**Product:** a wearable leg chair, a passive seat that hangs behind the thighs.

**Who and why**
- Assembly workers, pickers and cooks who stand all shift and have no room for a stool. They want to sit for a minute wherever they are, then walk on.

**Carrying**
- Rated wearer: 100 kg.
- Static proof, 150 kg: 1,470 N along one leg, and 155 N m at each knee when the wearer sits far back.
- A chair leg that catches on something while hanging: 20 N sideways at its foot, without damage.

**Fit**
- Lowest seat 540 mm or less. Height range at least 140 mm, in steps of 40 mm or less.
- Two sitting angles.
- Spacing between the thighs adjustable by at least 20 mm.
- Waists up to 1,050 mm, thighs up to 600 mm.

**Use**
- Walking with the chair on: nothing drags on the floor, and the thighs can swing 40 degrees apart.
- The seat locks by itself when brought into position and holds without a hand on it.
- Every setting works by hand, without tools, at 30 N or less.
- Hands that work the lock meet no sharp edge.
- Mass: 1.75 kg.
- Packs into a bag of 550 × 300 × 150 mm.

**Surroundings**
- Indoors, 5 to 40 °C, on hard floors. Sweat, and wiping with a damp cloth.
- It mates only with the wearer and the floor. We call up no product standard; the loads above are the acceptance loads.

**Business**
- 20,000 chairs a year, built on our own lines with tooling that we own and keep for years.
- Factory cost: 45 euros or less, harness included.
- We sell spares, so worn parts must come off with ordinary hand tools.

**Design reasoning**

**Where the weight goes**

The wearer's own feet are one half of the base and the chair's feet are the other half. Each thigh needs a pad on a beam, a hinge near the knee, and a leg down to the floor. At 150 kg each side carries 736 N. If that acts 0.21 m behind the hinge, at the far end of the pad, it gives the 155 N m in the brief. At 100 kg on the pad's middle, 0.133 m from the hinge, it is 65 N m. The proof case sizes the knee.

I let the line from pad to foot lean 20 degrees, so that the chair's feet stand behind the pads. The floor must then supply friction of about tan 20° = 0.36. Dry rubber should manage that; an oily floor may not. So each foot is moulded, sole and all, in a slip-resistant nitrile rubber. Its grip must be proved on oiled tile; failing that, the notches must move to stand the legs steeper, which also raises the lowest seat toward its 540 mm limit.

**Holding 155 N m at the knee**

A locking gas strut would hold at any angle. On a 45 mm arm it would carry 155 / 0.045 = 3,440 N. The leg must also fold 176 degrees to stow behind the thigh, and a strut loses its lever somewhere in such a swing. Two of them would take a large share of 45 euros. I choose a positive lock: a steel bar in the leg that drops into notches on the thigh.

At the 90-degree seat the bar bears about 35 mm from the hinge, so it carries 155 / 0.0354 = 4,380 N, or 2,190 N at each end. Nylon cheeks 3.7 mm thick would offer 3.7 × 5.7 = 21 mm², which is 104 MPa, about what conditioned glass-filled nylon breaks at. So a C45 plate, 2.5 mm thick and hardened, lies inside each cheek. It sees 154 MPa there, and about 190 MPa in the 75-degree notch, where less of the bar's height bears. The cheek covers the plate's rim with smooth nylon, and no opening in the plate's face is wide enough for a finger.

The bar is 6 × 8 mm. The four ribs that load it sit on average 10.7 mm from its middle and the plates 18.2 mm. At the screw's hole that gives 2,190 × 7.5 / 30 mm³ = 550 MPa, which hardened C45 carries. The knee pin is 9.83 mm, drilled to save weight. I estimate 14 N m of bending in it, so 14,000 / 80 = 175 MPa against a yield of 640.

The notches have square flanks and hold both ways. A ramp lifts the sprung bar over a tooth before each one. The 0.9 mm of play gives the bar time to drop, and costs 1.2 to 1.5 degrees of rock.

A hand-sized selector round the leg carries the bar. In its middle setting the bar sits far enough out to pass the first notch and lock at 75 degrees between beam and leg. Press a small catch and the selector rises 8 mm, and the bar then locks at 90 degrees. Pulled down 6.5 mm from the middle setting, it lets the leg fold. Folded, the selector's lip drops behind a face on the beam and the leg stays up for walking. The spring pushes with about 8 to 22 N over this travel.

**A leg that changes length**

Fixed legs in several sizes would be lighter, but the brief asks for adjustment. From hinge to floor I need 468 to 612 mm, in five settings 36 mm apart. With the two sitting angles, pad to foot runs from 520 to 693 mm. At the chosen lean the seat is 520 × cos 20° = 489 mm to 651 mm high.

An extruded aluminium tube would do for the shank, but it needs a separate knee end, joined where the moment is greatest, and machined windows. A moulded tube in PA6-GF30 has the knee barrel, tongue, windows and lugs in one shot. Its long core needs draft, so the tube grows from 46 to 50 mm wide, and straight ribs inside guide the strut.

At full length 126 mm of strut stays in the tube. The proof moment puts 155 / 0.612 = 253 N across the foot. With the strut bearing at two places about 100 mm apart, that prises the mouth with about 253 × (212 + 100) / 100 = 790 N, so the back wall swells there from 2.6 to 5 mm. The strut's long walls follow the moment, from 1.6 mm at the foot to 4.2 mm. A 16 mm square button takes the length load: 1,470 N on about 49 mm² is 30 MPa.

**Joining the thighs**

Two loose legs hung from a belt would save about 120 g, but each pad could then roll round its thigh. A rigid crossbar would stop the stride. I use a 17 × 3 mm aluminium tube that turns and slides in a sleeve, at the hip end of the beams. A sprung button sets three widths, 13 mm apart. Its slots run round the sleeve, so the thighs swing 45 degrees each way.

20 N at a fully extended foot acts 0.81 m below the link and gives 16 N m. The rod has a section modulus of 398 mm³, so it sees 41 MPa. The nylon sockets are closer to their limit.

**Making it**

The cost aim decides the material split: glass-filled nylon for the large parts, steel mainly where the lock and hinge need it. Left and right legs are alike, so one mould makes 40,000 tubes a year, and the same holds for beams, struts and pads. Only the two link ends differ. Lock plates are stamped with holes and outline in one stroke, so the notches lie true to the pin, then hardened and plated. The catch is stamped too. Feet are moulded in nitrile rubber, bumpers in EPDM. The lock bar is sawn from flat bar, the knee pin cold-headed, the link rod and the stubs sawn from aluminium tube, and the springs coiled from stainless wire. Screws, coiled pins, acetal knee bushes and strap rings are bought.

There are no cables or hoses. The flexible runs are webbing: a 38 mm belt, two 33 mm hangers and two 27 mm thigh straps, all closed with hook tape.

Assembly starts with each leg: stub, foot, spring and button on the strut, then the tube over it and the stop screw. Bumper, bushes, lock bar and selector follow. The link gets its rod, button, hanger pins and hangers, then the beams with their lock plates and straps, then the pads. Each leg goes between its plates and the knee pin closes the joint. The belt is last. For service, a foot pulls off, the stop screw frees the strut, and one screw and a light press free the knee.

**Where it stands against the brief**

- *Proof loads, and the 100 kg rating:* to be tested. The sums above hold; I estimate 66 MPa at the tongue's hub against roughly 100 at break. Fatigue and creep need rig time.
- *20 N at a foot:* to be tested. I expect the link socket to crack at 22 to 24 N m, so a hard sideways kick can break it. A break can also drop the wearer. When 150 kg sits 18 mm off the pads' middles, a slot in the sleeve would see an estimated 87 MPa if the sleeve's ribs reached 16.5 mm from its axis. To match the tongue's margin it needs at least 87 / 66 = 1.3 times that section modulus. The ribs therefore reach 21.5 mm, at full depth from the first slot on. That gives about 1.37 times, so 87 / 1.37 = 64 MPa. The kick stays open: the socket must be thickened where it cracks first, or still hold the wearer once cracked.
- *Mass:* missed. Two thighs at 345 g, tubes at 270, selectors at 80 and struts at 180, plus 240 g of link and harness, make 1.99 kg, 14% over. Lock plates, rod and deep sections are the cause. Leaving out the link would save only half the excess, so I ask the buyer whether about 2 kg will do.
- *Seat height:* met with both sitting angles together, 489 to 651 mm at the 20-degree lean; one angle alone gives about 130 mm. The leg's steps are 36 mm. *Two angles:* met, 90 and 75 degrees.
- *Spacing:* met, 26 mm. *Stride:* met, 45 degrees; past that the button slips out of its slot, as there is no hard stop.
- *Waist and thigh:* met, 1,190 and 700 mm.
- *Walking clear of the floor:* met with both legs latched up; nothing then reaches more than 46 mm below the hinges.
- *Bag:* met. With the legs at their shortest and the link at its narrowest, the hard parts fold to about 500 × 248 × 122 mm, and the harness wraps round them.
- *Self-locking:* missed for a leg that hangs straight, though the notches lock by themselves. Such a leg must be swung back until it clicks before the wearer sits. Whoever forgets can fall, so the hinge's stop must move from straight to just short of the first ramp, which begins at 72 degrees of fold; there, sitting down pushes the bar toward a notch. Tongue and tail meet only when the leg is straight, so I still have to work out which faces meet at the new stop, what they bear, how the leg goes in past them, and how far a lowered leg may stand out behind the wearer. A test must show that the bar also drops into the 75-degree notch when the wearer sits down hard.
- *Hand force:* to be tested. The strongest spring gives 22 N, before friction.
- *Edges, sweat, temperature and floor grip:* to be tested.
- *Spares by hand tools:* met for feet, struts, buttons and pads. To be tested for the knee bushes, whose pin must be driven out. Met for the thigh straps, though they are sewn round the beams: six screws free pad and link, and the loop, 36 mm deep inside, slides off the top of a beam that is at most 34 mm deep there and narrows upward.
- *Cost:* not costed. Shared moulds, nylon for the large parts and a lock without a damper serve it, but parts, tooling and assembly have yet to be added up against the 45 euros.

**Before release**

The model below does not have the new hinge stop yet. That holds up its release, and so do the link socket, the costing, the open tests and the buyer's answer on mass.

design.py (build123d, millimetres) builds the pieces and their assembly, and ends with product, the parts list, where each made piece names the folder of its shop programs. Part 1 of 2:

FILE: design.py
"""Wearable leg chair: a passive seat that hangs behind the thighs. x runs across the body, y toward the wearer."""

import math
from contextlib import contextmanager

from build123d import *


# ---------------------------------------------------------------- whole chair
LEG_X = 72
KNEE_Z = 540  # pad to foot is 520 to 693, a seat 490 to 650 high at a lean of 20 degrees
DRAFT = 1
RIB_DRAFT = 0.6
CORE_DRAFT = 0.5
PLAY = 0.2  # a side, between mouldings that slide
LEAD_IN = 0.6
COILED_PIN, PIN_GRIP = 3, 0.02  # a coiled pin is 0.25 over its hole when free, and is drawn as it sits
SCREW_D, SCREW_L, SCREW_HEAD, SCREW_PILOT, SCREW_CLEAR = 3.5, 13, (6.6, 2.9), 3, 3.9  # ST3.5
SMALL_D, SMALL_HEAD, SMALL_PILOT, SMALL_CLEAR = 2.9, (5.5, 2.4), 2.4, 3.2  # ST2.9

# ---------------------------------------------------------------- knee: sizes from its axis
FOLD = 176  # the link then clears the tube and a button in the top window
SEAT_FOLDS = (90, 105)  # 90 and 75 degrees between beam and leg
BAR_W, BAR_H, BAR_R, BAR_L, BAR_Z = 6, 8, 1, 39, -43.5  # lock bar, drawn with round edges
BAR_SCREW, BAR_SCREW_L, BAR_SCREW_HEAD, BAR_SCREW_CLEAR = 3, 30, (5.6, 2.4), 3.4  # M3
SELECTOR_UP, SELECTOR_DOWN = 8, 6.5  # from its middle setting
SEAT_LEVELS = [-BAR_Z - BAR_H / 2 - rise for rise in (SELECTOR_UP, 0)]  # from the knee to the bar, for each sitting angle
BARREL_R, BARREL_W, BARREL_RIM, HUB_R, SPOKE = 17, 33.4, 2.8, 10.3, 3
HUB_W = 31.7  # the bushes' flanges lie sunk in the barrel
PIN_D, PIN_L, PIN_HEAD_D, PIN_HEAD_H, PIN_CHAMFER, PIN_SOCKET = 9.83, 46.3, 14, 1.6, 0.7, (5, 3)  # 10 b9, which runs free in the pressed bushes when plated; class 8.8
PIN_BORE = 9.8  # the pin is pressed into both cheeks, and turns only in the bushes
PIN_THREAD, PIN_TAP_DRILL, PIN_TAP_L, PIN_HOLE_L, KNEE_SCREW_L = 6, 5, 14, 30, 12  # M6; the hole runs on to save weight
BUSH_SEAT, BUSH_D, BUSH_BORE, BUSH_L, FLANGE_D, FLANGE_T = 12, 12.1, 10.05, 10, 18, 1  # flanged bush 10x12 to ISO 3547

# ---------------------------------------------------------------- lock plate, on the inner face of each cheek
PLATE_X, PLATE_T, PLATE_BORE, PLATE_CORNER = HUB_W / 2 + FLANGE_T + 0.05, 2.5, 10, 0.8
NOTCH_PLAY, NOTCH_RELIEF, NOTCH_ROOT = 0.9, 1.7, 2.5  # a notch with two square flanks for each sitting angle; its play gives the bar time to catch a falling leg
TOOTH_H, TOOTH_LEAD = 4.5, 18  # a ramp lifts the bar over the tooth before each notch
HORN_R, HORN_ANGLE, HORN_HEEL = 45.2, 116, (123, 42.5)  # the horn backs the second notch
ANCHOR_D, ANCHOR_L, ANCHOR_AT, ANCHOR_SLOT = 5, 45, (33, 64), (5.7, 5.1)  # a coiled pin, tight in both plates; its slot in the beam takes up the shrinkage
PLATE_BACK = [(-8, 10.8, 25), (23.5, 20, 30), (27.1, 70.5, 6.2), (40, 70.4, 6.2), (35, 15, 40), (4, -13.7, 15), (-18, -6.5, 20)]  # y, z and radius of each corner
PLATE_HOLES, PLATE_HOLE_D = [(-24, 9), (-13.5, 2.5), (14, 7.5)], 6.5  # they save weight, and are too small for a finger

# ---------------------------------------------------------------- thigh beam
BEAM_W, BEAM_TIP_W, BEAM_TOP = 46.4, 41, 196
BEAM_REAR, BEAM_REAR_TOP, BEAM_FRONT = (17.6, 20), (26.8, 172), 54  # depths
NOSE_Y, NOSE_RIB, NOSE_LAND = 38, 4, 2.6  # the walls drop to pass under the link
BEAM_WALL, BEAM_SKIN, BEAM_RIB, BEAM_CROSS_RIB, BEAM_EDGE = 3.9, 3, 3, 2.1, 0.7
BEAM_FLOOR = BEAM_FRONT - BEAM_SKIN
BEAM_CROSS = ((-15, 28), (-4, 30), (74, 42))  # z and top of each cross rib
BEAM_KEEL = (32, 5)  # y and z from which the middle rib rises to the full depth
RAMP_Z = (86, 128)
FORK_W, FORK_FLARE = 2 * (PLATE_X + PLATE_T + 0.05), (-12, 1.5)  # behind the pin the fork opens with more draft, for the bar's ends
CHEEK_R, CHEEK_RISE, CHEEK_BLEND, CHEEK_SCOOP, CHEEK_ROOT_Z = 45.6, (20, 92), 25, (-7, 21), 29.5  # the cheeks shroud the lock plates with a smooth rim
CHEEK_LAND, CHEEK_LEAD, CHEEK_LEAD_FROM = 1.8, 30, 10  # inside its land each rim is bevelled, from this fold on, and leads the lock bar's end into the fork
STOW_PLAY = 0.5  # the folded leg's lip drops behind a square face of each cheek
PLATE_SLOT, ANCHOR_LUG = (-2.2, 28.8), (3, 56, 41)  # z of the plates' way through the web; thickness, lower end and top of the ribs beside them
TAIL_Z, TAIL_STOP_Z, TAIL_T, BELLY_Z = -23, -15, 6, 62  # the tongue lands on the tail when the leg is straight
NICK_X, NICK_Z, NICK_W, NICK_DEPTH = 10, (19, 29), 3, 1
PAD_SCREWS = [(s * x, z) for x, z in ((8, 166), (10, 122)) for s in (-1, 1)]
STRAP_Z, STRAP_PITCH = 46, 1

# ---------------------------------------------------------------- seat pad
PAD_W, PAD_H, PAD_Z, PAD_TOP_R, PAD_BOTTOM_R = 117, 160, 133, 55, 42
PAD_WALL, PAD_RIM, PAD_DEPTH, PAD_SHOULDER = 2.2, 5, 14, 32  # depths
PAD_BOSS, PAD_RIB, PAD_RIB_X, PAD_RIB_Z = 7.2, 1.6, 18.5, (76, 99, 122, 144, 166)
PAD_FLANK_X, PAD_FLANK_Z = 23.5, (122, 210)  # a rib on each side of the beam
PAD_NOTCH = (60, 2.4, 66)  # width, depth and top of the way for the thigh strap

# ---------------------------------------------------------------- outer tube
FLAT = 12  # the straight part of the oval section
TUBE_TOP, TUBE_WAIST, TUBE_END = -75, -110, -400
TUBE_R, MOUTH_R, MOUTH_WALL, TUBE_CAP = 17, 19, 2.6, 3.5
COLLAR_R, COLLAR_Z = 21.4, (-352, -380)  # at the mouth the back wall swells to a collar, on which the strut prises
GUIDE_W, GUIDE_X, GUIDE_RAMP = 2, 4.8, 12  # ribs in the bore, which bear in the middle of the collar
SWELL_Z, SWELL_L, SWELL_W, SWELL_H = -268, 90, 15, 1.3  # the front wall is thicker where the nose of the drawn-out strut presses
GUSSET_X, GUSSET_T, GUSSET_END = 5.5, 3, -112  # the tongue's webs run on inside the tube
BUTTRESS_Y, BUTTRESS_TOP = (6.6, 7), -94  # the front two run further, and stop the strut's nose when it is pushed home
TONGUE, TONGUE_BACK, TONGUE_R, TONGUE_EDGE = 33, 15, 10, 2.5
SPINE_W, SPINE_CREST = 13, 16.8
TONGUE_PITCH, TONGUE_RIB, TONGUE_FLOOR, TONGUE_CELLS = 10, 1.4, 7, 7
TONGUE_CELL_Z = -10.5
SPINE_SLOT, SPINE_SKIN, SPINE_SLOT_TOP = 5, 3.3, -12
ROOT_FLARE = (-40, -71)  # the tongue's back fills out to the tube's section
TONGUE_FRONT, TONGUE_FULL, TONGUE_HEEL = 25, (-31, -56), ((19, -82), (12, -89))  # four deep ribs on the wearer's side
CHANNEL_W, FRONT_RIB, SLOT_WALL = 9.8, 3.4, 3.5
SLOT_R, SLOT_RUN = 2, 0.6  # the bar's slot runs out in round corners, on which the bar stops
BAR_TRAVEL = (BAR_Z + BAR_H / 2 + SELECTOR_UP + SLOT_RUN, BAR_Z - BAR_H / 2 - SELECTOR_DOWN - SLOT_RUN)
POST_W, POST_WALL = CHANNEL_W - 2 * PLAY, 2.4  # the selector's post, which carries the bar and centres it in the middle channel
POST_TRAVEL = (BAR_TRAVEL[0] + POST_WALL, BAR_TRAVEL[1] - POST_WALL)
SLOT_FRONT = BAR_W / 2 + 0.1 + SLOT_WALL
LUG_X, LUG_W, LUG_H, LUG_Y = 6.6, 4, 2.5, 20.3  # for the selector's catch
HEIGHT_STEP, BUTTON_Z = 36, -262
WINDOW_Z = [BUTTON_Z + k * HEIGHT_STEP for k in range(-2, 3)]
HEIGHT_TRAVEL = 2 * HEIGHT_STEP + 1.5  # past the end windows, so that the button bears before the stops
FRAME_W, FRAME_H, FRAME_BEVEL = 2.7, 0.7, 0.3  # round each window
MARK_BELOW, MARK_R, MARK_DEPTH = 14.5, 2, 0.7
STOP_Z, STOP_BOSS_D, STOP_SEAT = -386, 8.5, 23.5
BUMPER_Z, BUMPER_BASE, BUMPER_TOP, BUMPER_LEAN, BUMPER_SKIRT = -155, (30, 28), (22, 18), 3, (13, 22)
BUMPER_STEP = 2.5  # the block stands on a wider plinth
BUMPER_WALL, STEM_D, BARB_D, BARB_L = 3.5, 7, 8.4, 3

# ---------------------------------------------------------------- angle selector
SELECTOR_TOP, SELECTOR_END, SELECTOR_TOP_W, SELECTOR_END_W = -26.5, -102, 58, 67
SELECTOR_CHEEK, SELECTOR_WALL = 4.2, 2.3
LIP_Y, LIP_Z = TONGUE_FRONT + 0.4, -32  # the top of the front plate, which latches the folded leg
SELECTOR_DEPTH, SELECTOR_TIP, SELECTOR_ROUND = {-1: 19.5, 1: LIP_Y + SELECTOR_WALL}, 9, {-1: 18, 1: 3}  # depths
SELECTOR_SCREWS = [(s * 27.3, -81) for s in (-1, 1)]
SELECTOR_SEAT, SELECTOR_SCREW_L, SELECTOR_BOSS, SELECTOR_PILOT = 17.8, 25, 7, (5, 2)
SELECTOR_HOLES, SELECTOR_HOLE_D = ((18, -81), (26.5, -90.5)), 4.5
SELECTOR_NOTCH = ((3.5, -79), (13.5, -87), (23, -103))
SELECTOR_RIB = (-58, 1.6, 18)  # z, thickness and edge of a rib on each side of the tongue
SPRING_Y, SPRING_KEEPER = 11.3, (2.4, -66)  # the return spring lies between the tongue's ribs, under the post
LATCH_Z, LATCH_T, LATCH_STROKE = -97, 1.5, LUG_W + 0.6  # the selector's catch, whose tab stands out on the outer side
LATCH_STEM, LATCH_HEAD, LATCH_BACK, LATCH_PEG = (0.3, 11), (2.4, 3), 17.4, (2.4, 6)
LATCH_TAIL, LATCH_SPRING_Y, LATCH_GROOVE = -16, 21.3, (30, 21, 2)

# ---------------------------------------------------------------- strut: sizes from the button's middle
STRUT_R, STRUT_END, STRUT_CHAMFER = 14, -243, 2.5
STRUT_TOP, STRUT_SHOULDER, STRUT_STEP, STRUT_EASE = 60, 40, 20, 0.2  # an open trough lengthens the overlap, and tapers with the tube's bore
HOME_Z, HOME_CLEAR = BUTTON_Z + HEIGHT_TRAVEL + STRUT_TOP, 2  # where the nose lands in the tube; the stop screw then stays clear
STRUT_WEB, STRUT_WALL, STRUT_CHANNEL, STRUT_RIB, STRUT_CELLS, STRUT_CROSS = 1.6, 2.8, 7.6, 1, 14, 11
STRUT_LAND, STRUT_RELIEF = 18, 0.3  # the long walls slide in the tube, and the lattice lies a little lower
LATTICE_Z = (STRUT_END + 3.5, -12)
STRUT_CHORD = ((LATTICE_Z[0], 1.6), (-85, 4.2), (LATTICE_Z[1], 4.2))  # z and thickness of the two long walls, which follow the bending moment
STRUT_GROOVE, STRUT_FLOOR, STRUT_CHEEK = 6.2, -7.5, 3.4  # the stop screw's groove narrows upward, and its floor lies toward the back; the walls beside the button
BUTTON, BUTTON_R, BUTTON_LIP, BUTTON_WALL, BUTTON_CROWN = 16, 3, 3, 2.5, 24
BUTTON_STROKE, POCKET_FLOOR = 5.2, 11.2
STUB_D, STUB_WALL, STUB_L = 22, 2, 28
STUB_HOLE, STUB_PIN_Z, PLUG_RIB, PLUG_PLAY = 3.4, -18, 3, 0.15
FOOT_D, FOOT_H, FOOT_NECK, FOOT_FLAT, FOOT_BELLY, FOOT_GRIP = 34, 24, 27, 12, 11, 0.5
FOOT_SOLE = KNEE_Z + BUTTON_Z + STRUT_END - STUB_L
TREAD_R, TREAD_W, TREAD_DEPTH = (3.5, 8, 12), 1.5, 1.2

# ---------------------------------------------------------------- cross link: sizes from the middle of its axis
LINK_Y, LINK_Z = 26, 198.5
BLOCK_X, BLOCK_Z, BLOCK_WALL, BLOCK_END_WALL = (37, 84), (-18.5, 14), 2.6, 4.5
BLOCK_BACK, BLOCK_BASE, BLOCK_LEDGE = -12, NOSE_Y - LINK_Y, 6.2  # depths
BLOCK_FLOOR, BLOCK_CORES = 4, 4  # behind the tenons
TENON_T, TENON_X, TENON_END = 7.2, (1.85, 16.5), BEAM_FLOOR - LINK_Y  # two tenons stand in the beam's channels; from the beam's middle
NOSE_Z = (LINK_Z + BLOCK_Z[0], LINK_Z + BLOCK_Z[0] + TENON_T)
LINK_SCREWS, LINK_SCREW_L = [(s * 7, sum(NOSE_Z) / 2) for s in (-1, 1)], 19
FINGER_W, FINGER_BACK, FINGER_BEVEL = 17, -14.5, 7
WIDTH_STEP = 13  # each way: the button stands in the middle slot, in the last, or against the sleeve's end
WIDTH_OVER, WIDTH_LUG = 0.7, (2.6, 10)  # just past the middle slot the sleeve meets a lug, which keeps the pads 13 apart
SWING = 45  # of one thigh against the other
SLEEVE_R, SLEEVE_END, SLEEVE_BORE = 11.5, 12.3, 17.2
SLEEVE_RIB, BAND_R, BAND_W = (3.6, 21.5), 12.2, 3.2  # the ribs' thickness, and their reach from the axis, which makes up for the slots
SLOT_W, SLOT_FLOOR, SCALLOP_R, KEEL = 7.4, -3, 8, (8, 3.5)
ROD_R, ROD_WALL, ROD_X, ROD_GRIP = 8.5, 3, (-62, 78), 0.08  # aluminium tube 17x3
ROD_PIN_X, ROD_PIN_L, ROD_LAND = 66, 20, 4.5
FLUTE_X, FLUTE_Z, FLUTE_W, FLUTE_FLOOR = (15, 35), 4, 2, -6.5
ROD_STOP_D, ROD_STOP_L, ROD_STOP_PILOT, ROD_STOP_SWEEP = 3, 8, 2.4, 12
BLOCK_HAUNCH = {-1: ROD_STOP_SWEEP, 1: 10.5}  # from the axis; it clears the stop screw's head on the left, and the rod on the right
ROD_STOP_X = -BLOCK_X[0] - BLOCK_END_WALL - SMALL_HEAD[0] / 2 - WIDTH_STEP
CATCH_X, CATCH_W, CATCH_H, CATCH_LIP, CATCH_R = 3, 6.8, 7.2, 3, 2  # the width button
CATCH_EAVES, CATCH_RAMP, CATCH_ROUND, CATCH_BEVEL = -7.6, 62, 2.3, 0.8  # its ridge, whose flanks let it slip out of the slot's ends
CATCH_STROKE, CATCH_FLOOR, CATCH_ROOF = 3.4, 5.8, -7.5
CATCH_WINDOW = (CATCH_X - CATCH_W / 2 - CATCH_LIP - PLAY, CATCH_X + CATCH_W / 2 + PLAY, CATCH_H / 2 + PLAY)
HANGER_X, HANGER_PIN_L, HANGER_PIN_AT, EAR_R = 60.5, 45, (18.5, 8.5), 5  # pin and ears

# ---------------------------------------------------------------- harness: heights from the knee
WEBBING, TAPE, SEAM = 1.5, 1, 0.04  # thicknesses
BELT_L, BELT_W, BELT_T, BELT_TOP, BELT_R = 446, 38, 2, 340, 26
BELT_LAP, BELT_TAB_L = 295, 100  # it lets out to a waist of 1190
HANGER_W, HANGER_TAB_L, HANGER_TAB_TOP, HANGER_TAB_CROWN = 33, 42, 253, 7
HANGER_LOOP_R, HANGER_LOOP_L = 3.8, 59  # round the belt
HANGER_END, HANGER_MEETS = 220, 230  # the tab is sewn on below the first, and hooks on above the second
STRAP_W, STRAP_DROOP, STRAP_INNER, STRAP_TAIL = 27, 6, 57, 104
STRAP_CORNER, LOOP_R, LOOP_Y, STRAP_SEAM = 8, 62, 220, (37, 48)  # the loop closes on a thigh of 700
RING_AT, RING_BAR, RING_EYE = 78, 3, (8, 30)
TAB_AT, TAB_L, TAB_DROOP, TAB_CROWN = 88, 73, 16, 10
TIGHT = COILED_PIN / 2 + WEBBING / 2  # the middle of a strap that lies round a pin or a ring's bar
EASY = 5
STRAP_Y = BEAM_REAR[0] - 0.4  # where the strap lies on the beam's back
HANGER_Y = LINK_Y + HANGER_PIN_AT[0] - TIGHT
BELT_Y = HANGER_Y + (WEBBING + BELT_T) / 2

# ---------------------------------------------------------------- coil springs: wire, outside, coils, free, fitted
BUTTON_ROOF = BUTTON_WALL - STRUT_R - PLAY
SPRING_FOOT, LATCH_SPRING_FOOT = TUBE_TOP - 0.1, -30.4
HEIGHT_SPRING = (0.9, 10, 6, 31, POCKET_FLOOR - BUTTON_ROOF)
WIDTH_SPRING = (0.5, 4, 9, 16, CATCH_FLOOR - CATCH_ROOF)
SELECTOR_SPRING = (0.9, 9, 11, 41, BAR_Z - BAR_H / 2 - POST_WALL - SPRING_FOOT)
DETENT_SPRING = (0.5, 4, 12, 17.5, LATCH_TAIL - LATCH_SPRING_FOOT)

SIDES = (-1, 1)


# ================================================================ planes, lines and sketches
@contextmanager
def drafted(plane, amount, draft, mode=Mode.ADD):
    """A sketch on the plane, extruded with draft into true planes and cones: it narrows as it leaves the plane."""
    with BuildSketch(plane) as outline:
        yield outline
    root = plane if amount > 0 else plane.reverse()
    solids = extrude(outline.sketch, amount=abs(amount), dir=root.z_dir, mode=Mode.PRIVATE).solids()
    add([solid.draft(solid.faces() - solid.faces().filter_by(root), root, draft) for solid in solids], mode=mode)


def tan(degrees):
    return math.tan(math.radians(degrees))


def oblong(u0, u1, v0, v1, mode=Mode.ADD, radius=0):
    """A rectangle between two pairs of edges, in the open sketch."""
    with Locations(((u0 + u1) / 2, (v0 + v1) / 2)):
        if radius:
            RectangleRounded(abs(u1 - u0), abs(v1 - v0), radius, mode=mode)
        else:
            Rectangle(abs(u1 - u0), abs(v1 - v0), mode=mode)


def at_y(y):
    """The plane at y, with x across and z up."""
    return Plane.XZ.offset(-y)


def at_x(x):
    """The plane at x, with y across and z up."""
    return Plane.YZ.offset(x)


def mirrored(points):
    """A closed outline from its right half."""
    return [*points, *((-u, v) for u, v in reversed(points))]


def ridged(reach, bottom, top):
    """An outline in y and z whose ends fall away from the parting line by their draft."""
    fall = reach * tan(RIB_DRAFT)
    return [(0, bottom), (reach, bottom + fall), (reach, top - fall), (0, top), (-reach, top - fall), (-reach, bottom + fall)]


def oval(radius, z):
    with BuildSketch(Plane.XY.offset(z)) as section:
        SlotCenterToCenter(FLAT, 2 * radius)
    return section.sketch


def rounded(corners, mode=Mode.ADD):
    """An outline through corners (u, v, radius), in the open sketch."""
    with BuildSketch(mode=Mode.PRIVATE) as outline:
        Polygon(*[corner[:2] for corner in corners], align=None)
        for u, v, radius in corners:
            fillet(outline.vertices().sort_by_distance((u, v))[0], radius)
    add(outline.sketch, mode=mode)


def on_leg(fold, along, lead=0):
    """The point (y, z) that lies so far along the leg, and `lead` ahead of its axis, when the leg is folded so far."""
    a = math.radians(fold)
    return -along * math.sin(a) - lead * math.cos(a), -along * math.cos(a) + lead * math.sin(a)


def tongue_ramp(z):
    """The tongue's front, where it rises from the barrel."""
    return TONGUE / 2 + (TONGUE_FRONT - TONGUE / 2) * z / TONGUE_FULL[0]


def beam_rear(z):
    (y0, z0), (y1, z1) = BEAM_REAR, BEAM_REAR_TOP
    return y0 + (y1 - y0) * max(z - z0, 0) / (z1 - z0)


def beam_half(z):
    return (BEAM_W - (BEAM_W - BEAM_TIP_W) * max(z - RAMP_Z[0], 0) / (BEAM_TOP - RAMP_Z[0])) / 2


def beam_flank(inset=0):
    """The line (x, z) that runs up the beam's side."""
    return [(beam_half(z) - inset, z) for z in (-CHEEK_R, RAMP_Z[0], BEAM_TOP + 2)]


def beam_web(depth):
    """The line (y, z) that runs up the beam's web at this depth under its rear face."""
    tail = [(tongue_ramp(z), z) for z in (-CHEEK_R, TAIL_STOP_Z)]
    arm = [(beam_rear(z), z) for z in (0, BEAM_REAR[1], RAMP_Z[0])] + [(BEAM_FLOOR, z) for z in (RAMP_Z[1], BEAM_TOP + 5)]
    return [(y + depth, z) for y, z in tail + arm]


def tube_radius(z):
    return TUBE_R + (MOUTH_R - TUBE_R) * max(TUBE_WAIST - z, 0) / (TUBE_WAIST - TUBE_END)


def selector_half_width(z):
    return (SELECTOR_TOP_W + (SELECTOR_END_W - SELECTOR_TOP_W) * (z - SELECTOR_TOP) / (SELECTOR_END - SELECTOR_TOP)) / 2


def bumper_height():
    """From the tube's axis to the bumper's top, whose upper edge lands on the beam when the leg is folded."""
    reach, gap = -(BUMPER_Z + BUMPER_LEAN + BUMPER_TOP[1] / 2), math.radians(180 - FOLD)
    height = TUBE_R
    for _ in range(3):
        height = (beam_rear(reach * math.cos(gap) + height * math.sin(gap)) + reach * math.sin(gap)) / math.cos(gap)
    return height


# ================================================================ thigh
def beam_side_cores(side):
    """The holes for the knee pin and for the anchor pin, from one side."""
    with BuildPart() as cores:
        for wider, depth, draft in ((2 * LEAD_IN, LEAD_IN + PLAY, 45), (0, BEAM_W / 2, 0.05)):
            with drafted(at_x(side * BEAM_W / 2), -side * depth, draft):
                with Locations(ANCHOR_AT):
                    SlotOverall(*(size + wider for size in ANCHOR_SLOT), rotation=math.degrees(math.atan2(ANCHOR_AT[1], ANCHOR_AT[0])))
        with BuildSketch():
            half = [(FORK_W / 2 - 1, 0), (FORK_W / 2 - 1, PIN_BORE / 2), (BEAM_W / 2 - 0.3, PIN_BORE / 2), (BEAM_W / 2 + 0.3, PIN_BORE / 2 + LEAD_IN), (BEAM_W / 2 + 0.3, 0)]
            Polygon(*[(side * x, r) for x, r in half], align=None)
        revolve(axis=Axis.X)
    return cores.part


def mouth_outline():
    """The cheek's rim, drawn a little wider. Under the pin it runs out on a tangent, so that the bevel draws with the fork."""
    tip_r = math.hypot(tongue_ramp(TAIL_Z), TAIL_Z)
    run_out, high = on_leg(CHEEK_LEAD_FROM, tip_r, -tip_r), on_leg(CHEEK_RISE[1], CHEEK_R)
    with BuildSketch() as rim:
        with BuildLine():
            start = Line(run_out, on_leg(CHEEK_LEAD_FROM, tip_r))
            tip = TangentArc(start @ 1, on_leg(CHEEK_RISE[0], tip_r), tangent=start % 1)
            TangentArc(tip @ 1, high, tangent=tip % 1)
            RadiusArc(high, (0, CHEEK_R), CHEEK_R)
            Polyline((0, CHEEK_R), (run_out[0], CHEEK_R), run_out)
        make_face()
        fillet(rim.vertices().sort_by_distance(high)[0], CHEEK_BLEND)
        offset(amount=LEAD_IN, kind=Kind.INTERSECTION)
    return rim.sketch


def fork_mouth():
    """The bevel along the inner edge of both cheeks."""
    beyond = BEAM_W / 2 - CHEEK_LAND + LEAD_IN * tan(CHEEK_LEAD)
    with BuildPart() as mouth:
        with BuildSketch(at_x(beyond)):
            oblong(-CHEEK_R - 1, BARREL_R, -CHEEK_R, CHEEK_R)
        extrude(amount=FORK_W / 2 - beyond)
        with drafted(at_x(beyond), PLATE_X - beyond, 90 - CHEEK_LEAD, Mode.SUBTRACT):
            add(mouth_outline())
        mirror(about=Plane.YZ)
    return mouth.part


def beam_fork():
    """The room between the cheeks, for the tongue and both lock plates."""
    (bend, flare), rear = FORK_FLARE, -CHEEK_R - 1
    at_bend = FORK_W / 2 + (BEAM_REAR[0] - bend) * tan(CORE_DRAFT)
    with BuildPart() as fork:
        with BuildSketch():
            Polygon(*mirrored([(at_bend + (bend - rear) * tan(flare), rear), (at_bend, bend), (at_bend - (BEAM_FRONT - bend) * tan(CORE_DRAFT), BEAM_FRONT)]), align=None)
        extrude(amount=CHEEK_R, both=True)
        with BuildSketch(Plane.YZ):
            Polygon(*beam_web(0)[:5], (-BEAM_FRONT, RAMP_Z[0]), (-BEAM_FRONT, -CHEEK_R), align=None)
        extrude(amount=BEAM_W, both=True, mode=Mode.INTERSECT)
        add(fork_mouth())
    return fork.part


def stow_face():
    """Tip and root (y, z) of the face behind which the selector's lip drops when the leg is folded."""
    behind = LIP_Y + SELECTOR_WALL + STOW_PLAY
    return [on_leg(FOLD, along, -behind) for along in (math.sqrt(CHEEK_R**2 - behind**2), -LIP_Z - 1.5)]


def make_thigh_beam():
    tail, root = (tongue_ramp(TAIL_Z), TAIL_Z), (beam_rear(CHEEK_ROOT_Z), CHEEK_ROOT_Z)
    tip_r, stow = math.hypot(*tail), stow_face()
    low, high = on_leg(CHEEK_RISE[0], tip_r), on_leg(CHEEK_RISE[1], CHEEK_R)
    nose = [(NOSE_Y, NOSE_Z[0] - 0.1), (NOSE_Y, NOSE_Z[1] + NOSE_LAND), (BEAM_FLOOR - 2, BEAM_TOP - 0.1), (BEAM_FRONT, BEAM_TOP)]
    slot_x, (lug_t, lug_z, lug_top) = PLATE_X - PLAY, ANCHOR_LUG
    with BuildPart() as beam:
        # side outline: the arm, its tail, and the cheeks over the lock plates
        with BuildSketch(Plane.YZ) as side_view:
            with BuildLine():
                TangentArc((BEAM_FRONT, BELLY_Z), (tail[0] + TAIL_T, TAIL_Z + 1), tangent=(0, -1))
                Line((tail[0] + TAIL_T, TAIL_Z + 1), tail)
                tip = ThreePointArc(tail, (0, -tip_r), low)
                TangentArc(low, high, tangent=tip % 1)
                RadiusArc(high, stow[0], CHEEK_R)
                Line(*stow)
                ThreePointArc(stow[1], CHEEK_SCOOP, root)
                Polyline(root, BEAM_REAR_TOP, *nose, (BEAM_FRONT, BELLY_Z))
            make_face()
            for corner, radius in ((BEAM_REAR_TOP, 6), (high, CHEEK_BLEND), (stow[0], PLATE_CORNER), (stow[1], 1), (root, 5)):
                fillet(side_view.vertices().sort_by_distance(corner)[0], radius)
        extrude(amount=BEAM_W / 2, both=True)
        with BuildSketch(Plane.XZ):
            Polygon(*mirrored(beam_flank()), align=None)
        extrude(amount=2 * BEAM_FRONT, both=True, mode=Mode.INTERSECT)
        # the outer edges are rounded, down the arm and round the cheeks
        fillet([e for e in beam.edges() if CHEEK_R < e.center().Z < BEAM_REAR_TOP[1] - 5 and abs(e.tangent_at(0.5).Z) > 0.9 and e.center().Y < BEAM_FLOOR], BEAM_EDGE)
        add(beam_fork(), mode=Mode.SUBTRACT)
        # two channels behind the pad, which run out in a ramp
        with BuildPart(mode=Mode.SUBTRACT):
            with drafted(at_y(BEAM_REAR[0]), BEAM_REAR[0] - BEAM_FRONT, RIB_DRAFT):
                Polygon(*mirrored(beam_flank(BEAM_WALL - 0.1)[1:]), align=None)
                oblong(-BEAM_RIB / 2, BEAM_RIB / 2, 0, 2 * BEAM_TOP, Mode.SUBTRACT)
            # two cross ribs hold the link's tenons between them
            with drafted(at_y(BEAM_FLOOR), BEAM_FLOOR - NOSE_Y, RIB_DRAFT, Mode.SUBTRACT):
                oblong(-BEAM_W, BEAM_W, NOSE_Z[0] - NOSE_RIB, NOSE_Z[0])
                oblong(-BEAM_W, BEAM_W, NOSE_Z[1], NOSE_Z[1] + NOSE_RIB)
            with BuildSketch(Plane.YZ):
                Polygon(*beam_web(0)[4:], (0, BEAM_TOP + 5), (0, RAMP_Z[0] - 10), (beam_rear(RAMP_Z[0]) - 2, RAMP_Z[0] - 4), align=None)
            extrude(amount=BEAM_W, both=True, mode=Mode.INTERSECT)
        # ribbed pockets on the wearer's side; the anchor pin bears in a wall and a lug beside each lock plate
        with BuildPart(mode=Mode.SUBTRACT):
            with drafted(at_y(BEAM_FRONT), BEAM_FRONT - BEAM_REAR[0], RIB_DRAFT):
                wall = (BEAM_W - FORK_W) / 2 - (BEAM_FRONT - BEAM_REAR[0]) * tan(RIB_DRAFT)
                Polygon(*mirrored([*beam_flank(wall)[:2], (beam_half(RAMP_Z[1] - 2) - wall, RAMP_Z[1] - 2)]), align=None)
                oblong(-BEAM_RIB / 2, BEAM_RIB / 2, -2 * CHEEK_R, RAMP_Z[1], Mode.SUBTRACT)
                with Locations(PAD_SCREWS[2:]):
                    Circle(SCREW_HEAD[0] / 2 + 2, mode=Mode.SUBTRACT)
            with BuildSketch(Plane.YZ):
                Polygon((BEAM_KEEL[0], -CHEEK_R), (BEAM_FRONT + 1, -CHEEK_R), (BEAM_FRONT + 1, BELLY_Z - 5), BEAM_KEEL, align=None)
            extrude(amount=BEAM_RIB, both=True)
            for z, top in BEAM_CROSS:
                with drafted(at_y(BEAM_REAR[0]), BEAM_REAR[0] - top, RIB_DRAFT, Mode.SUBTRACT):
                    with Locations((0, z)):
                        Rectangle(BEAM_W, BEAM_CROSS_RIB)
            with drafted(at_y(BEAM_REAR[0]), BEAM_REAR[0] - lug_top, RIB_DRAFT, Mode.SUBTRACT):
                for side in SIDES:
                    oblong(side * (slot_x - lug_t), side * slot_x, lug_z, BEAM_CROSS[-1][0])
            with BuildSketch(Plane.YZ):
                Polygon(*beam_web(BEAM_SKIN)[:6], (BEAM_FRONT + 5, RAMP_Z[1]), (BEAM_FRONT + 5, -CHEEK_R), align=None)
            extrude(amount=BEAM_W, both=True, mode=Mode.INTERSECT)
        # the plates swing in through two slots in the web, whose ends clock them for the knee pin
        with drafted(at_y(BEAM_REAR[0]), -2 * BEAM_SKIN, -RIB_DRAFT, Mode.SUBTRACT):
            for side in SIDES:
                oblong(side * slot_x, side * FORK_W / 2, *PLATE_SLOT, radius=PLATE_T / 2)
        # three nicks above the barrel
        for x in (-NICK_X, 0, NICK_X):
            with drafted(at_y(BEAM_REAR[0] - 0.5), -NICK_DEPTH - 0.5, 2, Mode.SUBTRACT):
                Polygon(*[(x + u, z) for u, z in mirrored([(NICK_W / 2, NICK_Z[0]), (NICK_W / 5, NICK_Z[1])])], align=None)
        # screw holes
        with drafted(at_y(BEAM_FLOOR - 9), -9, DRAFT, Mode.SUBTRACT):
            with Locations(PAD_SCREWS[2:]):
                Circle(SCREW_HEAD[0] / 2 + 0.35)
        with BuildSketch(at_y(BEAM_FLOOR)):
            with Locations(PAD_SCREWS + LINK_SCREWS):
                Circle(SCREW_CLEAR / 2)
        extrude(amount=-BEAM_SKIN, mode=Mode.SUBTRACT)
        add([beam_side_cores(side) for side in SIDES], mode=Mode.SUBTRACT)
    return beam.part


def plate_corners():
    """The lock plate's outline in y and z. For each sitting angle: a ramp, a tooth that bars opening, a notch, and the step that bears the sitter."""
    behind, ahead = -BAR_W / 2 - NOTCH_PLAY, BAR_W / 2
    rim = [(*on_leg(SEAT_FOLDS[0] - TOOTH_LEAD, SEAT_LEVELS[0] - 1), 4)]
    for fold, level, top in zip(SEAT_FOLDS, SEAT_LEVELS, (SEAT_LEVELS[1] - 0.5, HORN_R - 0.1)):
        points = ((level + TOOTH_H, behind, PLATE_CORNER), (level - NOTCH_RELIEF, behind, NOTCH_ROOT), (level - NOTCH_RELIEF, ahead, NOTCH_ROOT), (top, ahead, PLATE_CORNER))
        rim += [(*on_leg(fold, along, lead), radius) for along, lead, radius in points]
    return [*rim, (*on_leg(HORN_ANGLE, HORN_R), 6), (*on_leg(*HORN_HEEL), 4), *PLATE_BACK]


def make_lock_plate():
    with BuildPart() as plate:
        with BuildSketch():
            rounded(plate_corners())
            Circle(PLATE_BORE / 2, mode=Mode.SUBTRACT)
            with Locations(ANCHOR_AT):
                Circle(ANCHOR_D / 2, mode=Mode.SUBTRACT)
            with Locations(PLATE_HOLES):
                Circle(PLATE_HOLE_D / 2, mode=Mode.SUBTRACT)
        extrude(amount=PLATE_T)
    return plate.part


def pad_outline(inset, y):
    with BuildSketch(at_y(y)) as outline:
        Rectangle(PAD_W - 2 * inset, PAD_H - 2 * inset)
        fillet(outline.vertices().group_by(Axis.Y)[-1], PAD_TOP_R - inset)
        fillet(outline.vertices().group_by(Axis.Y)[0], PAD_BOTTOM_R - inset)
    return outline.sketch


def pad_dish(wall):
    """The pad's body, or with a wall the room inside it: an upright rim, then a shoulder that rounds over into the crown."""
    rim = wall + PAD_RIM * tan(2 * DRAFT)
    rise = PAD_DEPTH - wall - PAD_RIM
    turns = [math.radians(a) for a in range(0, 91, 15)]
    with BuildPart() as dish:
        loft([pad_outline(wall, 0), pad_outline(rim, PAD_RIM)], ruled=True)
        loft([pad_outline(rim + (PAD_SHOULDER - rim) * (1 - math.cos(a)) + a * 0.2, PAD_RIM + rise * math.sin(a * 0.94) / math.sin(turns[-1] * 0.94)) for a in turns])
    return dish.part


def pad_notch():
    """The thigh strap passes between beam and pad."""
    width, depth, top = PAD_NOTCH
    with BuildPart() as notch:
        with drafted(Plane.XZ, -depth, 20):
            oblong(-width / 2, width / 2, -PAD_H / 2 - depth, top - PAD_Z)
    return notch.part


def make_seat_pad():
    screws = [(x, z - PAD_Z) for x, z in PAD_SCREWS]
    with BuildPart() as pad:
        add(pad_dish(0))
        add(pad_dish(PAD_WALL), mode=Mode.SUBTRACT)
        # a rib along each side of the beam
        with BuildPart():
            with drafted(at_y(PAD_DEPTH), PAD_DEPTH, RIB_DRAFT):
                with Locations(screws):
                    Circle(PAD_BOSS / 2)
            with drafted(at_y(PAD_DEPTH), PAD_DEPTH, RIB_DRAFT):
                for side in SIDES:
                    with Locations((side * PAD_RIB_X, 0)):
                        Rectangle(PAD_RIB, PAD_H)
                    oblong(side * PAD_FLANK_X - PAD_RIB / 2, side * PAD_FLANK_X + PAD_RIB / 2, *(z - PAD_Z for z in PAD_FLANK_Z))
            with drafted(at_y(PAD_DEPTH), PAD_DEPTH, RIB_DRAFT):
                with Locations([(0, z - PAD_Z) for z in PAD_RIB_Z]):
                    Rectangle(2 * PAD_RIB_X, PAD_RIB)
            add(pad_dish(PAD_WALL / 2), mode=Mode.INTERSECT)
        with drafted(Plane.XZ, PAD_WALL - PAD_DEPTH, RIB_DRAFT, Mode.SUBTRACT):
            with Locations(screws):
                Circle(SCREW_PILOT / 2)
        add(pad_notch(), mode=Mode.SUBTRACT)
    return pad.part


# ================================================================ outer tube
def tube_section(z, back=None):
    """The tube's oval at z; its back half may be deeper."""
    radius = tube_radius(z)
    edge = FLAT / 2 + radius
    with BuildSketch(Plane.XY.offset(z)) as section:
        with BuildLine():
            for depth in (-(back or radius), radius):
                flat = Line((abs(depth) - edge, depth), (edge - abs(depth), depth))
                TangentArc(flat @ 0, (-edge, 0), tangent=(-1, 0))
                TangentArc(flat @ 1, (edge, 0), tangent=(1, 0))
        make_face()
    return section.sketch


def tube_skin():
    with BuildPart() as skin:
        shank = [tube_section(z) for z in (TUBE_TOP + 1, TUBE_WAIST, COLLAR_Z[0])]
        collar = [tube_section(z, COLLAR_R) for z in (COLLAR_Z[1], TUBE_END)]
        loft(shank + collar, ruled=True)
    return skin.part


def tube_core():
    """The drafted bore, less straight ribs that guide the strut, a band that thickens the wall at the windows, and gussets under the tongue, which stop the strut."""
    top, guide, mouth = TUBE_TOP - TUBE_CAP, STRUT_R + PLAY, MOUTH_R - MOUTH_WALL
    with BuildPart() as core:
        with drafted(Plane.XY.offset(TUBE_END), top - TUBE_END, CORE_DRAFT):
            SlotCenterToCenter(FLAT, 2 * mouth)
        with BuildSketch(Plane.XY.offset(TUBE_END)):
            with GridLocations(2 * GUIDE_X, 0, 2, 1):
                Rectangle(GUIDE_W, 2 * MOUTH_R)
            Rectangle(FLAT + 2 * MOUTH_R, GUIDE_W)
            SlotCenterToCenter(FLAT, 2 * guide, mode=Mode.SUBTRACT)
        extrude(amount=top - TUBE_END, mode=Mode.SUBTRACT)
        # the band runs out where the collar rises, so that the wall stays even
        with BuildSketch(Plane.YZ):
            Polygon((-guide, top), (-MOUTH_R, top), (-MOUTH_R, TUBE_END - 10), (-guide, COLLAR_Z[0]), align=None)
        extrude(amount=GUIDE_X, both=True, mode=Mode.SUBTRACT)
        with BuildPart(mode=Mode.SUBTRACT):
            with drafted(Plane.XY.offset(top), HOME_Z - top, RIB_DRAFT):
                with GridLocations(2 * GUSSET_X, 0, 2, 1):
                    Rectangle(GUSSET_T, 2 * TUBE_R)
            with BuildSketch(Plane.YZ):
                buttress = [(BUTTRESS_Y[0], BUTTRESS_TOP, 4), (BUTTRESS_Y[1], HOME_Z - 2, 0.5)]
                rounded([(0, top, 4), *buttress, (-guide - 1, HOME_Z - 2, 0.5), (-guide - 1, GUSSET_END - 2, 0.5)])
            extrude(amount=TUBE_R, both=True, mode=Mode.SUBTRACT)
        # the ribs begin with a ramp that leads the strut in
        loft([oval(mouth - LEAD_IN, TUBE_END), oval(guide - LEAD_IN, TUBE_END + GUIDE_RAMP)], ruled=True)
    return core.part


def tongue_pockets():
    """Three channels between the ribs on the wearer's side. The outer ones are deeper above and below the bar's slot; the middle one is open to the bar."""
    mouth, foot = at_y(TONGUE_FRONT + 0.5), TONGUE_HEEL[1][1] - 1
    inner, outer = CHANNEL_W / 2 + FRONT_RIB, TONGUE / 2 - FRONT_RIB - PLAY
    with BuildPart() as cores:
        for x0, x1, (top, end) in ((-outer, -inner, BAR_TRAVEL), (-CHANNEL_W / 2, CHANNEL_W / 2, POST_TRAVEL), (inner, outer, BAR_TRAVEL)):
            rooms = [(-BARREL_R - PLAY, top + SLOT_WALL), (end - SLOT_WALL, TUBE_TOP + 0.3)] + ([POST_TRAVEL] if x0 == -x1 else [])
            for floor, spans in ((SLOT_FRONT, [(-HUB_R, foot)]), (BEAM_SKIN - TONGUE_FLOOR, rooms)):
                with drafted(mouth, TONGUE_FRONT + 0.5 - floor, RIB_DRAFT):
                    for span in spans:
                        oblong(x0, x1, *span, radius=1.5)
    return cores.part


def spine_cores():
    """Three slots that hollow the spine from the wearer's side."""
    top, end = POST_TRAVEL
    with BuildPart() as cores:
        with drafted(at_y(TONGUE_BACK), TONGUE_BACK + SPINE_CREST - SPINE_SKIN, RIB_DRAFT):
            for high, low in ((SPINE_SLOT_TOP, top + SLOT_WALL), POST_TRAVEL, (end - SLOT_WALL, TUBE_TOP + 0.3)):
                oblong(0.1 - SPINE_SLOT / 2, SPINE_SLOT / 2 - 0.1, low + 0.3, high - 0.3, radius=1)
    return cores.part


def tube_side_cores(side):
    """The bush seat, the pockets between the barrel's spokes, and the lock bar's slot."""
    face = side * BARREL_W / 2
    seat = [(BARREL_W / 2, 0), (BARREL_W / 2, HUB_R + 0.5), (HUB_W / 2, HUB_R + 0.3), (HUB_W / 2, BUSH_SEAT / 2 + LEAD_IN), (HUB_W / 2 - LEAD_IN, BUSH_SEAT / 2),
            (HUB_W / 2 - BUSH_L - PLAY, BUSH_SEAT / 2), (0, BUSH_SEAT / 2 - 0.3), (0, 0)]
    with BuildPart() as cores:
        with drafted(at_x(face), -side * (BARREL_W - BARREL_RIM) / 2, RIB_DRAFT):
            Circle(BARREL_R - BARREL_RIM)
            Circle(HUB_R, mode=Mode.SUBTRACT)
            for angle in (0, 60, 120):
                Rectangle(2 * BARREL_R, SPOKE, rotation=angle, mode=Mode.SUBTRACT)
        # slot and seat are straight, so that bar and bush bear along their whole length
        with BuildSketch(at_x(face)):
            oblong(-BAR_W / 2 - 0.1, BAR_W / 2 + 0.1, *BAR_TRAVEL, radius=SLOT_R)
        extrude(amount=-face)
        with BuildSketch(Plane.XY):
            Polygon(*[(side * x, r) for x, r in seat], align=None)
        revolve(axis=Axis.X)
    return cores.part


def tongue_cells():
    """A zigzag of ribs on each side of the spine."""
    x0, x1 = SPINE_W / 2, TONGUE / 2 - TONGUE_EDGE
    with BuildSketch() as cells:
        for k in range(TONGUE_CELLS):
            z = TONGUE_CELL_Z - k * TONGUE_PITCH
            for base, tip, top in ((x1 + TONGUE_RIB / 2, x0 - TONGUE_RIB / 2, z), (x0 - TONGUE_RIB / 2, x1 + TONGUE_RIB / 2, z + TONGUE_PITCH / 2)):
                with BuildSketch(mode=Mode.PRIVATE) as cell:
                    Polygon((base, top), (base, top - TONGUE_PITCH), (tip, top - TONGUE_PITCH / 2), align=None)
                    offset(amount=-TONGUE_RIB / 2, kind=Kind.INTERSECTION)
                add(cell.sketch)
        oblong(0, TONGUE, TUBE_TOP + TONGUE_RIB, 0, Mode.INTERSECT)
        mirror(about=Plane.YZ)
    return cells.sketch


def window_outline(plane, z, wider=0):
    with BuildSketch(plane) as window:
        with Locations((0, z)):
            RectangleRounded(BUTTON + 2 * (PLAY + wider), BUTTON + 2 * (PLAY + wider), BUTTON_R + wider)
    return window.sketch

def make_outer_tube():
    foot = TONGUE_HEEL[1][1]
    with BuildPart() as tube:
        # latticed tongue with a round spine
        with BuildSketch(Plane.XY.offset(TUBE_TOP - 1)):
            RectangleRounded(TONGUE, 2 * TONGUE_BACK, TONGUE_R)
            with Locations((0, SPINE_W / 2 - SPINE_CREST)):
                Circle(SPINE_W / 2 - 0.1)
            oblong(-TONGUE, TONGUE, 0, TONGUE, Mode.SUBTRACT)
        extrude(amount=1 - TUBE_TOP)
        with BuildPart():
            with drafted(Plane.XZ, TUBE_R, RIB_DRAFT):
                oblong(-TONGUE / 2, TONGUE / 2, TUBE_TOP - 1, ROOT_FLARE[0])
            extrude(oval(SPINE_CREST - PLAY, TUBE_TOP - 1), amount=-TUBE_TOP, mode=Mode.INTERSECT)
            with BuildSketch(Plane.YZ):
                Polygon((0, ROOT_FLARE[0]), (TONGUE_R - TONGUE_BACK, ROOT_FLARE[0]), (-TUBE_R, ROOT_FLARE[1]), (-TUBE_R, TUBE_TOP - 1), (0, TUBE_TOP - 1), align=None)
            extrude(amount=TONGUE, both=True, mode=Mode.INTERSECT)
        with drafted(at_y(-BARREL_R), TONGUE_FLOOR - BARREL_R, RIB_DRAFT, Mode.SUBTRACT):
            add(tongue_cells())
        # its deep front, which runs out on the tube
        with BuildPart():
            with drafted(Plane.XZ, -TONGUE_FRONT, RIB_DRAFT):
                oblong(-TONGUE / 2, TONGUE / 2, foot - 1, 1)
            with BuildSketch(Plane.YZ):
                Polygon((0, 0), (tongue_ramp(0), 0), *((TONGUE_FRONT, z) for z in TONGUE_FULL), *TONGUE_HEEL, (0, foot), align=None)
            extrude(amount=TONGUE, both=True, mode=Mode.INTERSECT)
        add(tongue_pockets(), mode=Mode.SUBTRACT)
        # barrel
        with BuildSketch(Plane.YZ):
            Circle(BARREL_R)
        extrude(amount=BARREL_W / 2, both=True)
        # tube, with a drafted shoulder
        with BuildPart():
            add(tube_skin())
            with BuildSketch(Plane.YZ):
                Polygon(*ridged(COLLAR_R + 1, TUBE_END - 1, TUBE_TOP), align=None)
            extrude(amount=2 * MOUTH_R, both=True, mode=Mode.INTERSECT)
        with drafted(at_y(tube_radius(SWELL_Z) + SWELL_H), 2 * SWELL_H, -50):
            with Locations((0, SWELL_Z)):
                SlotOverall(SWELL_L, SWELL_W, rotation=90)
        # boss for the stop screw
        with drafted(at_y(TUBE_R), TUBE_R - STOP_SEAT, 5):
            with Locations((0, STOP_Z)):
                Circle(STOP_BOSS_D / 2)
        # two lugs for the selector's catch
        with drafted(at_y(TUBE_R - 1), TUBE_R - 1 - LUG_Y, RIB_DRAFT):
            with Locations([(side * LUG_X, LATCH_Z + (LATCH_T + LUG_H) / 2) for side in SIDES]):
                Rectangle(LUG_W, LUG_H)
        # five framed windows, with a mark under each
        for z in WINDOW_Z:
            top = -tube_radius(z) - FRAME_H
            loft([window_outline(at_y(top + 2), z, FRAME_W + 0.6), window_outline(at_y(top), z, FRAME_W - 0.8)], ruled=True)
            land = at_y(top + FRAME_BEVEL)
            extrude(window_outline(land, z), amount=-7, mode=Mode.SUBTRACT)
            loft([window_outline(land, z), window_outline(land.offset(2 * FRAME_BEVEL), z, 4 * FRAME_BEVEL)], ruled=True, mode=Mode.SUBTRACT)
            with Locations((0, MARK_DEPTH - MARK_R - tube_radius(z - MARK_BELOW), z - MARK_BELOW)):
                Sphere(MARK_R, mode=Mode.SUBTRACT)
        add([tube_core(), spine_cores(), *(tube_side_cores(side) for side in SIDES)], mode=Mode.SUBTRACT)
        for z, diameter, way in ((BUMPER_Z, STEM_D, 1), (STOP_Z, SCREW_PILOT, -1)):
            with BuildSketch(Plane.XZ):
                with Locations((0, z)):
                    Circle(diameter / 2)
            extrude(amount=way * STOP_SEAT, mode=Mode.SUBTRACT)
    return tube.part


def bumper_section(size, lean, y, wall=0):
    with BuildSketch(at_y(y)) as section:
        with Locations((0, lean)):
            RectangleRounded(size[0] - 2 * wall, size[1] - 2 * wall, size[1] / 3 - 3.5 - wall / 3)
    return section.sketch


def make_bumper():
    top, seat, inside = -bumper_height(), -tube_radius(BUMPER_Z) - 0.05, 0.1 - STRUT_R - PLAY
    waist = [s - 1 for s in BUMPER_BASE]
    with BuildPart() as bumper:
        loft([bumper_section(BUMPER_BASE, 0, -BUMPER_SKIRT[0]), bumper_section(waist, 0, -BUMPER_SKIRT[1])], ruled=True)
        loft([bumper_section([s - 2 * BUMPER_STEP for s in BUMPER_BASE], 0.5, -BUMPER_SKIRT[1]), bumper_section(BUMPER_TOP, BUMPER_LEAN, top)], ruled=True)
        loft([bumper_section(waist, 0, -BUMPER_SKIRT[0], BUMPER_WALL), bumper_section(BUMPER_TOP, 1.5, top + BUMPER_WALL + 1, 2)], mode=Mode.SUBTRACT)
        with Locations((0, 0, -BUMPER_Z)):
            add(tube_skin(), mode=Mode.SUBTRACT)
        # barbed stem
        with BuildSketch():
            Polygon((0, top + 1), (BARB_D / 2 + 1, top + 1), (BARB_D / 2 + 0.6, seat), (STEM_D / 2, seat), (STEM_D / 2, inside), (BARB_D / 2, inside), (STEM_D / 2 - 1, inside + BARB_L), (0, inside + BARB_L), align=None)
        revolve(axis=Axis.Y)
    return bumper.part


def make_knee_pin():
    with BuildPart() as pin:
        with BuildSketch(Plane.XZ) as half:
            oblong(0, PIN_D / 2, -PIN_L, 0)
            oblong(0, PIN_HEAD_D / 2, 0, PIN_HEAD_H)
            chamfer([half.vertices().sort_by_distance(corner)[0] for corner in ((PIN_HEAD_D / 2, PIN_HEAD_H), (PIN_D / 2, -PIN_L))], PIN_CHAMFER)
        revolve(axis=Axis.Z)
        with BuildSketch(Plane.XY.offset(PIN_HEAD_H)):
            RegularPolygon(PIN_SOCKET[0] / 2, 6, major_radius=False)
        extrude(amount=-PIN_SOCKET[1], mode=Mode.SUBTRACT)
        with Locations(Plane.YX.offset(PIN_L)):
            CounterBoreHole(PIN_TAP_DRILL / 2, PIN_THREAD / 2, PIN_TAP_L, PIN_HOLE_L)
    return pin.part


# ================================================================ angle selector
def selector_side_view(side, wall=0):
    """The outline in y and z of the half behind the tube (-1) or before it (1), or of the room inside it."""
    depth, end = side * (SELECTOR_DEPTH[side] - wall), SELECTOR_END + wall
    tip = (side * SELECTOR_TIP, SELECTOR_TOP - 0.3)
    top = [(depth, TUBE_TOP + 3)] if side < 0 else [(LIP_Y - 3, LIP_Z + 0.1), (depth, LIP_Z)]
    with BuildSketch(Plane.YZ) as view:
        Polygon((0, SELECTOR_TOP), tip, *top, (depth, end + 0.4), (0, end), align=None)
        fillet(view.vertices().sort_by_distance((depth, end))[0], SELECTOR_ROUND[side] - wall)
        fillet(view.vertices().sort_by_distance(tip)[0], 5)
    return view.sketch


def selector_fork(side):
    """The room between the cheeks: open at the back, closed by a plate on the wearer's side."""
    cheek = SELECTOR_CHEEK if side < 0 else SELECTOR_WALL + 0.1
    with BuildPart() as fork:
        with drafted(Plane.XZ, -side * LIP_Y, DRAFT):
            Polygon(*mirrored([(selector_half_width(z) - cheek, z) for z in (TUBE_TOP, SELECTOR_TOP + 2)]), align=None)
            if side > 0:
                oblong(-TONGUE / 2 - LEAD_IN, TONGUE / 2 + LEAD_IN, TUBE_TOP - 2 * SELECTOR_WALL, TUBE_TOP + 1)
    return fork.part


def selector_hollow(side):
    """The room inside the collar, round two screw bosses."""
    with BuildPart() as hollow:
        with drafted(Plane.XZ, -side * SELECTOR_DEPTH[side], DRAFT):
            Polygon(*mirrored([(selector_half_width(z) - SELECTOR_WALL, z) for z in (SELECTOR_END + 1, TUBE_TOP - SELECTOR_WALL)]), align=None)
            for x, z in SELECTOR_SCREWS:
                oblong(x - math.copysign(SELECTOR_BOSS / 2, x), 2 * x, z - SELECTOR_BOSS / 2, 0, Mode.SUBTRACT, SELECTOR_BOSS / 2)
        extrude(selector_side_view(side, SELECTOR_WALL), amount=SELECTOR_END_W, both=True, mode=Mode.INTERSECT)
    return hollow.part


def selector_bore():
    with BuildPart() as bore:
        extrude(oval(TUBE_R + PLAY, TUBE_TOP + 1), amount=SELECTOR_END - TUBE_TOP - 2)
    return bore.part


def selector_half(side):
    with BuildPart() as half:
        with drafted(Plane.XZ, -side * (SELECTOR_DEPTH[side] + 1), DRAFT):
            Polygon(*mirrored([(selector_half_width(z), z) for z in (SELECTOR_END - 2, SELECTOR_TOP + 2)]), align=None)
        extrude(selector_side_view(side), amount=SELECTOR_END_W, both=True, mode=Mode.INTERSECT)
        for room in (selector_fork(side), selector_hollow(side), selector_bore()):
            add(room, mode=Mode.SUBTRACT)
    return half.part


def selector_notch():
    apex, flank, foot = SELECTOR_NOTCH
    with BuildSketch() as notch:
        with BuildLine():
            Line((0, apex[1]), apex)
            ThreePointArc(apex, flank, foot)
            Polyline(foot, (foot[0], foot[1] - 3), (0, foot[1] - 3))
            mirror(about=Plane.YZ)
        make_face()
    return notch.sketch


def make_selector_back():
    depth = SELECTOR_DEPTH[-1]
    outside = at_y(-depth - 1)
    with BuildPart() as back:
        add(selector_half(-1))
        # the tube shows through a notch
        with drafted(outside, -depth - 2, DRAFT, Mode.SUBTRACT):
            add(selector_notch())
        with BuildSketch(outside):
            with Locations([(s * x, z) for x, z in SELECTOR_HOLES for s in SIDES]):
                Circle(SELECTOR_HOLE_D / 2)
        extrude(amount=-depth / 2, mode=Mode.SUBTRACT)
        for start, length, radius, draft in (
            (Plane.XZ, depth + 1, SMALL_CLEAR / 2 + 0.15, RIB_DRAFT),
            (Plane.XZ, SELECTOR_PILOT[1] + PLAY, SELECTOR_PILOT[0] / 2 + 0.05, 10),
            (outside, SELECTOR_SEAT - depth - 1, SMALL_HEAD[0] / 2 + PLAY, DRAFT),
        ):
            with drafted(start, length, draft, Mode.SUBTRACT):
                with Locations(SELECTOR_SCREWS):
                    Circle(radius)
    return back.part


def selector_slits():
    """Ways for the tube's lugs, and a slit in each side wall for the catch, which fits either way round."""
    with BuildPart() as slits:
        with drafted(Plane.XZ, -LUG_Y - 2 * PLAY, DRAFT):
            for side in SIDES:
                oblong(side * (LUG_X - LUG_W / 2 - LEAD_IN), side * (LUG_X + LUG_W / 2 + LEAD_IN), SELECTOR_END - 1, LATCH_Z)
        with drafted(Plane.XZ, -LATCH_STEM[1] - PLAY, RIB_DRAFT):
            with Locations((0, LATCH_Z)):
                Rectangle(SELECTOR_END_W + 2, LATCH_T + 2.5 * PLAY)
    return slits.part


def make_selector_front():
    plate, (length, edge, wall) = at_y(LIP_Y), LATCH_GROOVE
    with BuildPart() as front:
        add(selector_half(1))
        add(selector_slits(), mode=Mode.SUBTRACT)
        # a hollow post stands on the return spring, and holds the lock bar between two jaws
        with drafted(plate, LIP_Y + BAR_W / 2 - BAR_R, RIB_DRAFT):
            with Locations((0, BAR_Z)):
                RectangleRounded(POST_W, BAR_H + 2 * POST_WALL + PLAY, 1)
        with drafted(at_y(BAR_W / 2), BAR_W, -DRAFT, Mode.SUBTRACT):
            with Locations((0, BAR_Z)):
                Rectangle(2 * POST_W, BAR_H + 0.1)
        chamfer([e for e in front.edges().filter_by(Axis.X).group_by(Axis.Y)[0] if abs(e.center().Z - BAR_Z) < BAR_H / 2 + 1], LEAD_IN)
        with drafted(at_y(BAR_W / 2), BAR_W / 2 - LIP_Y, RIB_DRAFT, Mode.SUBTRACT):
            with Locations((0, BAR_Z)):
                RectangleRounded(POST_W - 2 * POST_WALL, BAR_H - PLAY, 1.5)
        with BuildSketch(plate):
            with Locations((0, BAR_Z)):
                Circle(BAR_SCREW_CLEAR / 2)
        extrude(amount=-SELECTOR_WALL, mode=Mode.SUBTRACT)
        # a rib that braces the post and keeps the spring in
        with drafted(plate, LIP_Y - SPRING_Y - SELECTOR_SPRING[1] / 2 - 2 * PLAY, RIB_DRAFT):
            for ends in ((SPRING_KEEPER[1], BAR_Z - BAR_H / 2 - 1), (BAR_Z + BAR_H / 2 + 1, LIP_Z - 1)):
                oblong(-SPRING_KEEPER[0] / 2, SPRING_KEEPER[0] / 2, *ends)
        # a rib on each side of the tongue
        rib_z, rib_t, rib_edge = SELECTOR_RIB
        with drafted(plate, LIP_Y - rib_edge, RIB_DRAFT):
            for side in SIDES:
                oblong(side * (TONGUE / 2 + LEAD_IN), side * (selector_half_width(rib_z) - 1.5), rib_z - rib_t / 2, rib_z + rib_t / 2)
        # a groove for the catch
        with drafted(at_y(LIP_Y + 1), LIP_Y + 1 - edge, RIB_DRAFT):
            for side in SIDES:
                oblong(-length / 2, length / 2, *(LATCH_Z + side * (LATCH_T / 2 + 0.1 + t) for t in (0, wall)))
        # two hollow pilots locate the back half
        with drafted(Plane.XZ, SELECTOR_PILOT[1], 10):
            with Locations(SELECTOR_SCREWS):
                Circle(SELECTOR_PILOT[0] / 2)
        with drafted(at_y(-SELECTOR_PILOT[1]), -LIP_Y, CORE_DRAFT, Mode.SUBTRACT):
            with Locations(SELECTOR_SCREWS):
                Circle(SMALL_PILOT / 2 + 0.05)
    return front.part


def latch_corners():
    """The catch's outline. Pressed in, its two notches let the tube's lugs pass."""
    (rear, stem), (head, ear), (peg, reach) = LATCH_STEM, LATCH_HEAD, LATCH_PEG
    neck = selector_half_width(LATCH_Z - LATCH_T / 2) + LATCH_STROKE
    inside = selector_half_width(LATCH_Z + LATCH_T / 2) - SELECTOR_WALL - (stem + 2 * ear) * tan(DRAFT)
    tip, flank, front = neck + head, FLAT / 2 + TUBE_R + LATCH_STROKE + 0.4, LIP_Y - PLAY
    tab = [(flank, rear), (neck, rear), (neck, rear - ear), (tip, rear - ear), (tip, stem + ear), (neck, stem + ear), (neck, stem), (inside, stem), (inside, stem + 2 * ear)]
    bridge = [(inside - 8, front), (LATCH_TAIL, front)]
    for x, y in ((0, peg), (reach, peg), (reach, -peg), (0, -peg)):
        bridge += [(LATCH_TAIL - x, LATCH_SPRING_Y + y / 2)]
    bridge += [(LATCH_TAIL, LATCH_BACK)]
    for side in SIDES:
        left, right = [side * LUG_X + LATCH_STROKE + s * (LUG_W / 2 + 0.3) for s in SIDES]
        bridge += [(left, LATCH_BACK), (left, LUG_Y + 0.3), (right, LUG_Y + 0.3), (right, LATCH_BACK)]
    return [(x, y, 0.4) for x, y in tab + bridge] + [(flank - 7, LATCH_BACK, 6), (flank, stem - 2, 8)]


def make_selector_catch():
    with BuildPart() as catch:
        with BuildSketch():
            rounded(latch_corners())
        extrude(amount=LATCH_T / 2, both=True)
    return catch.part
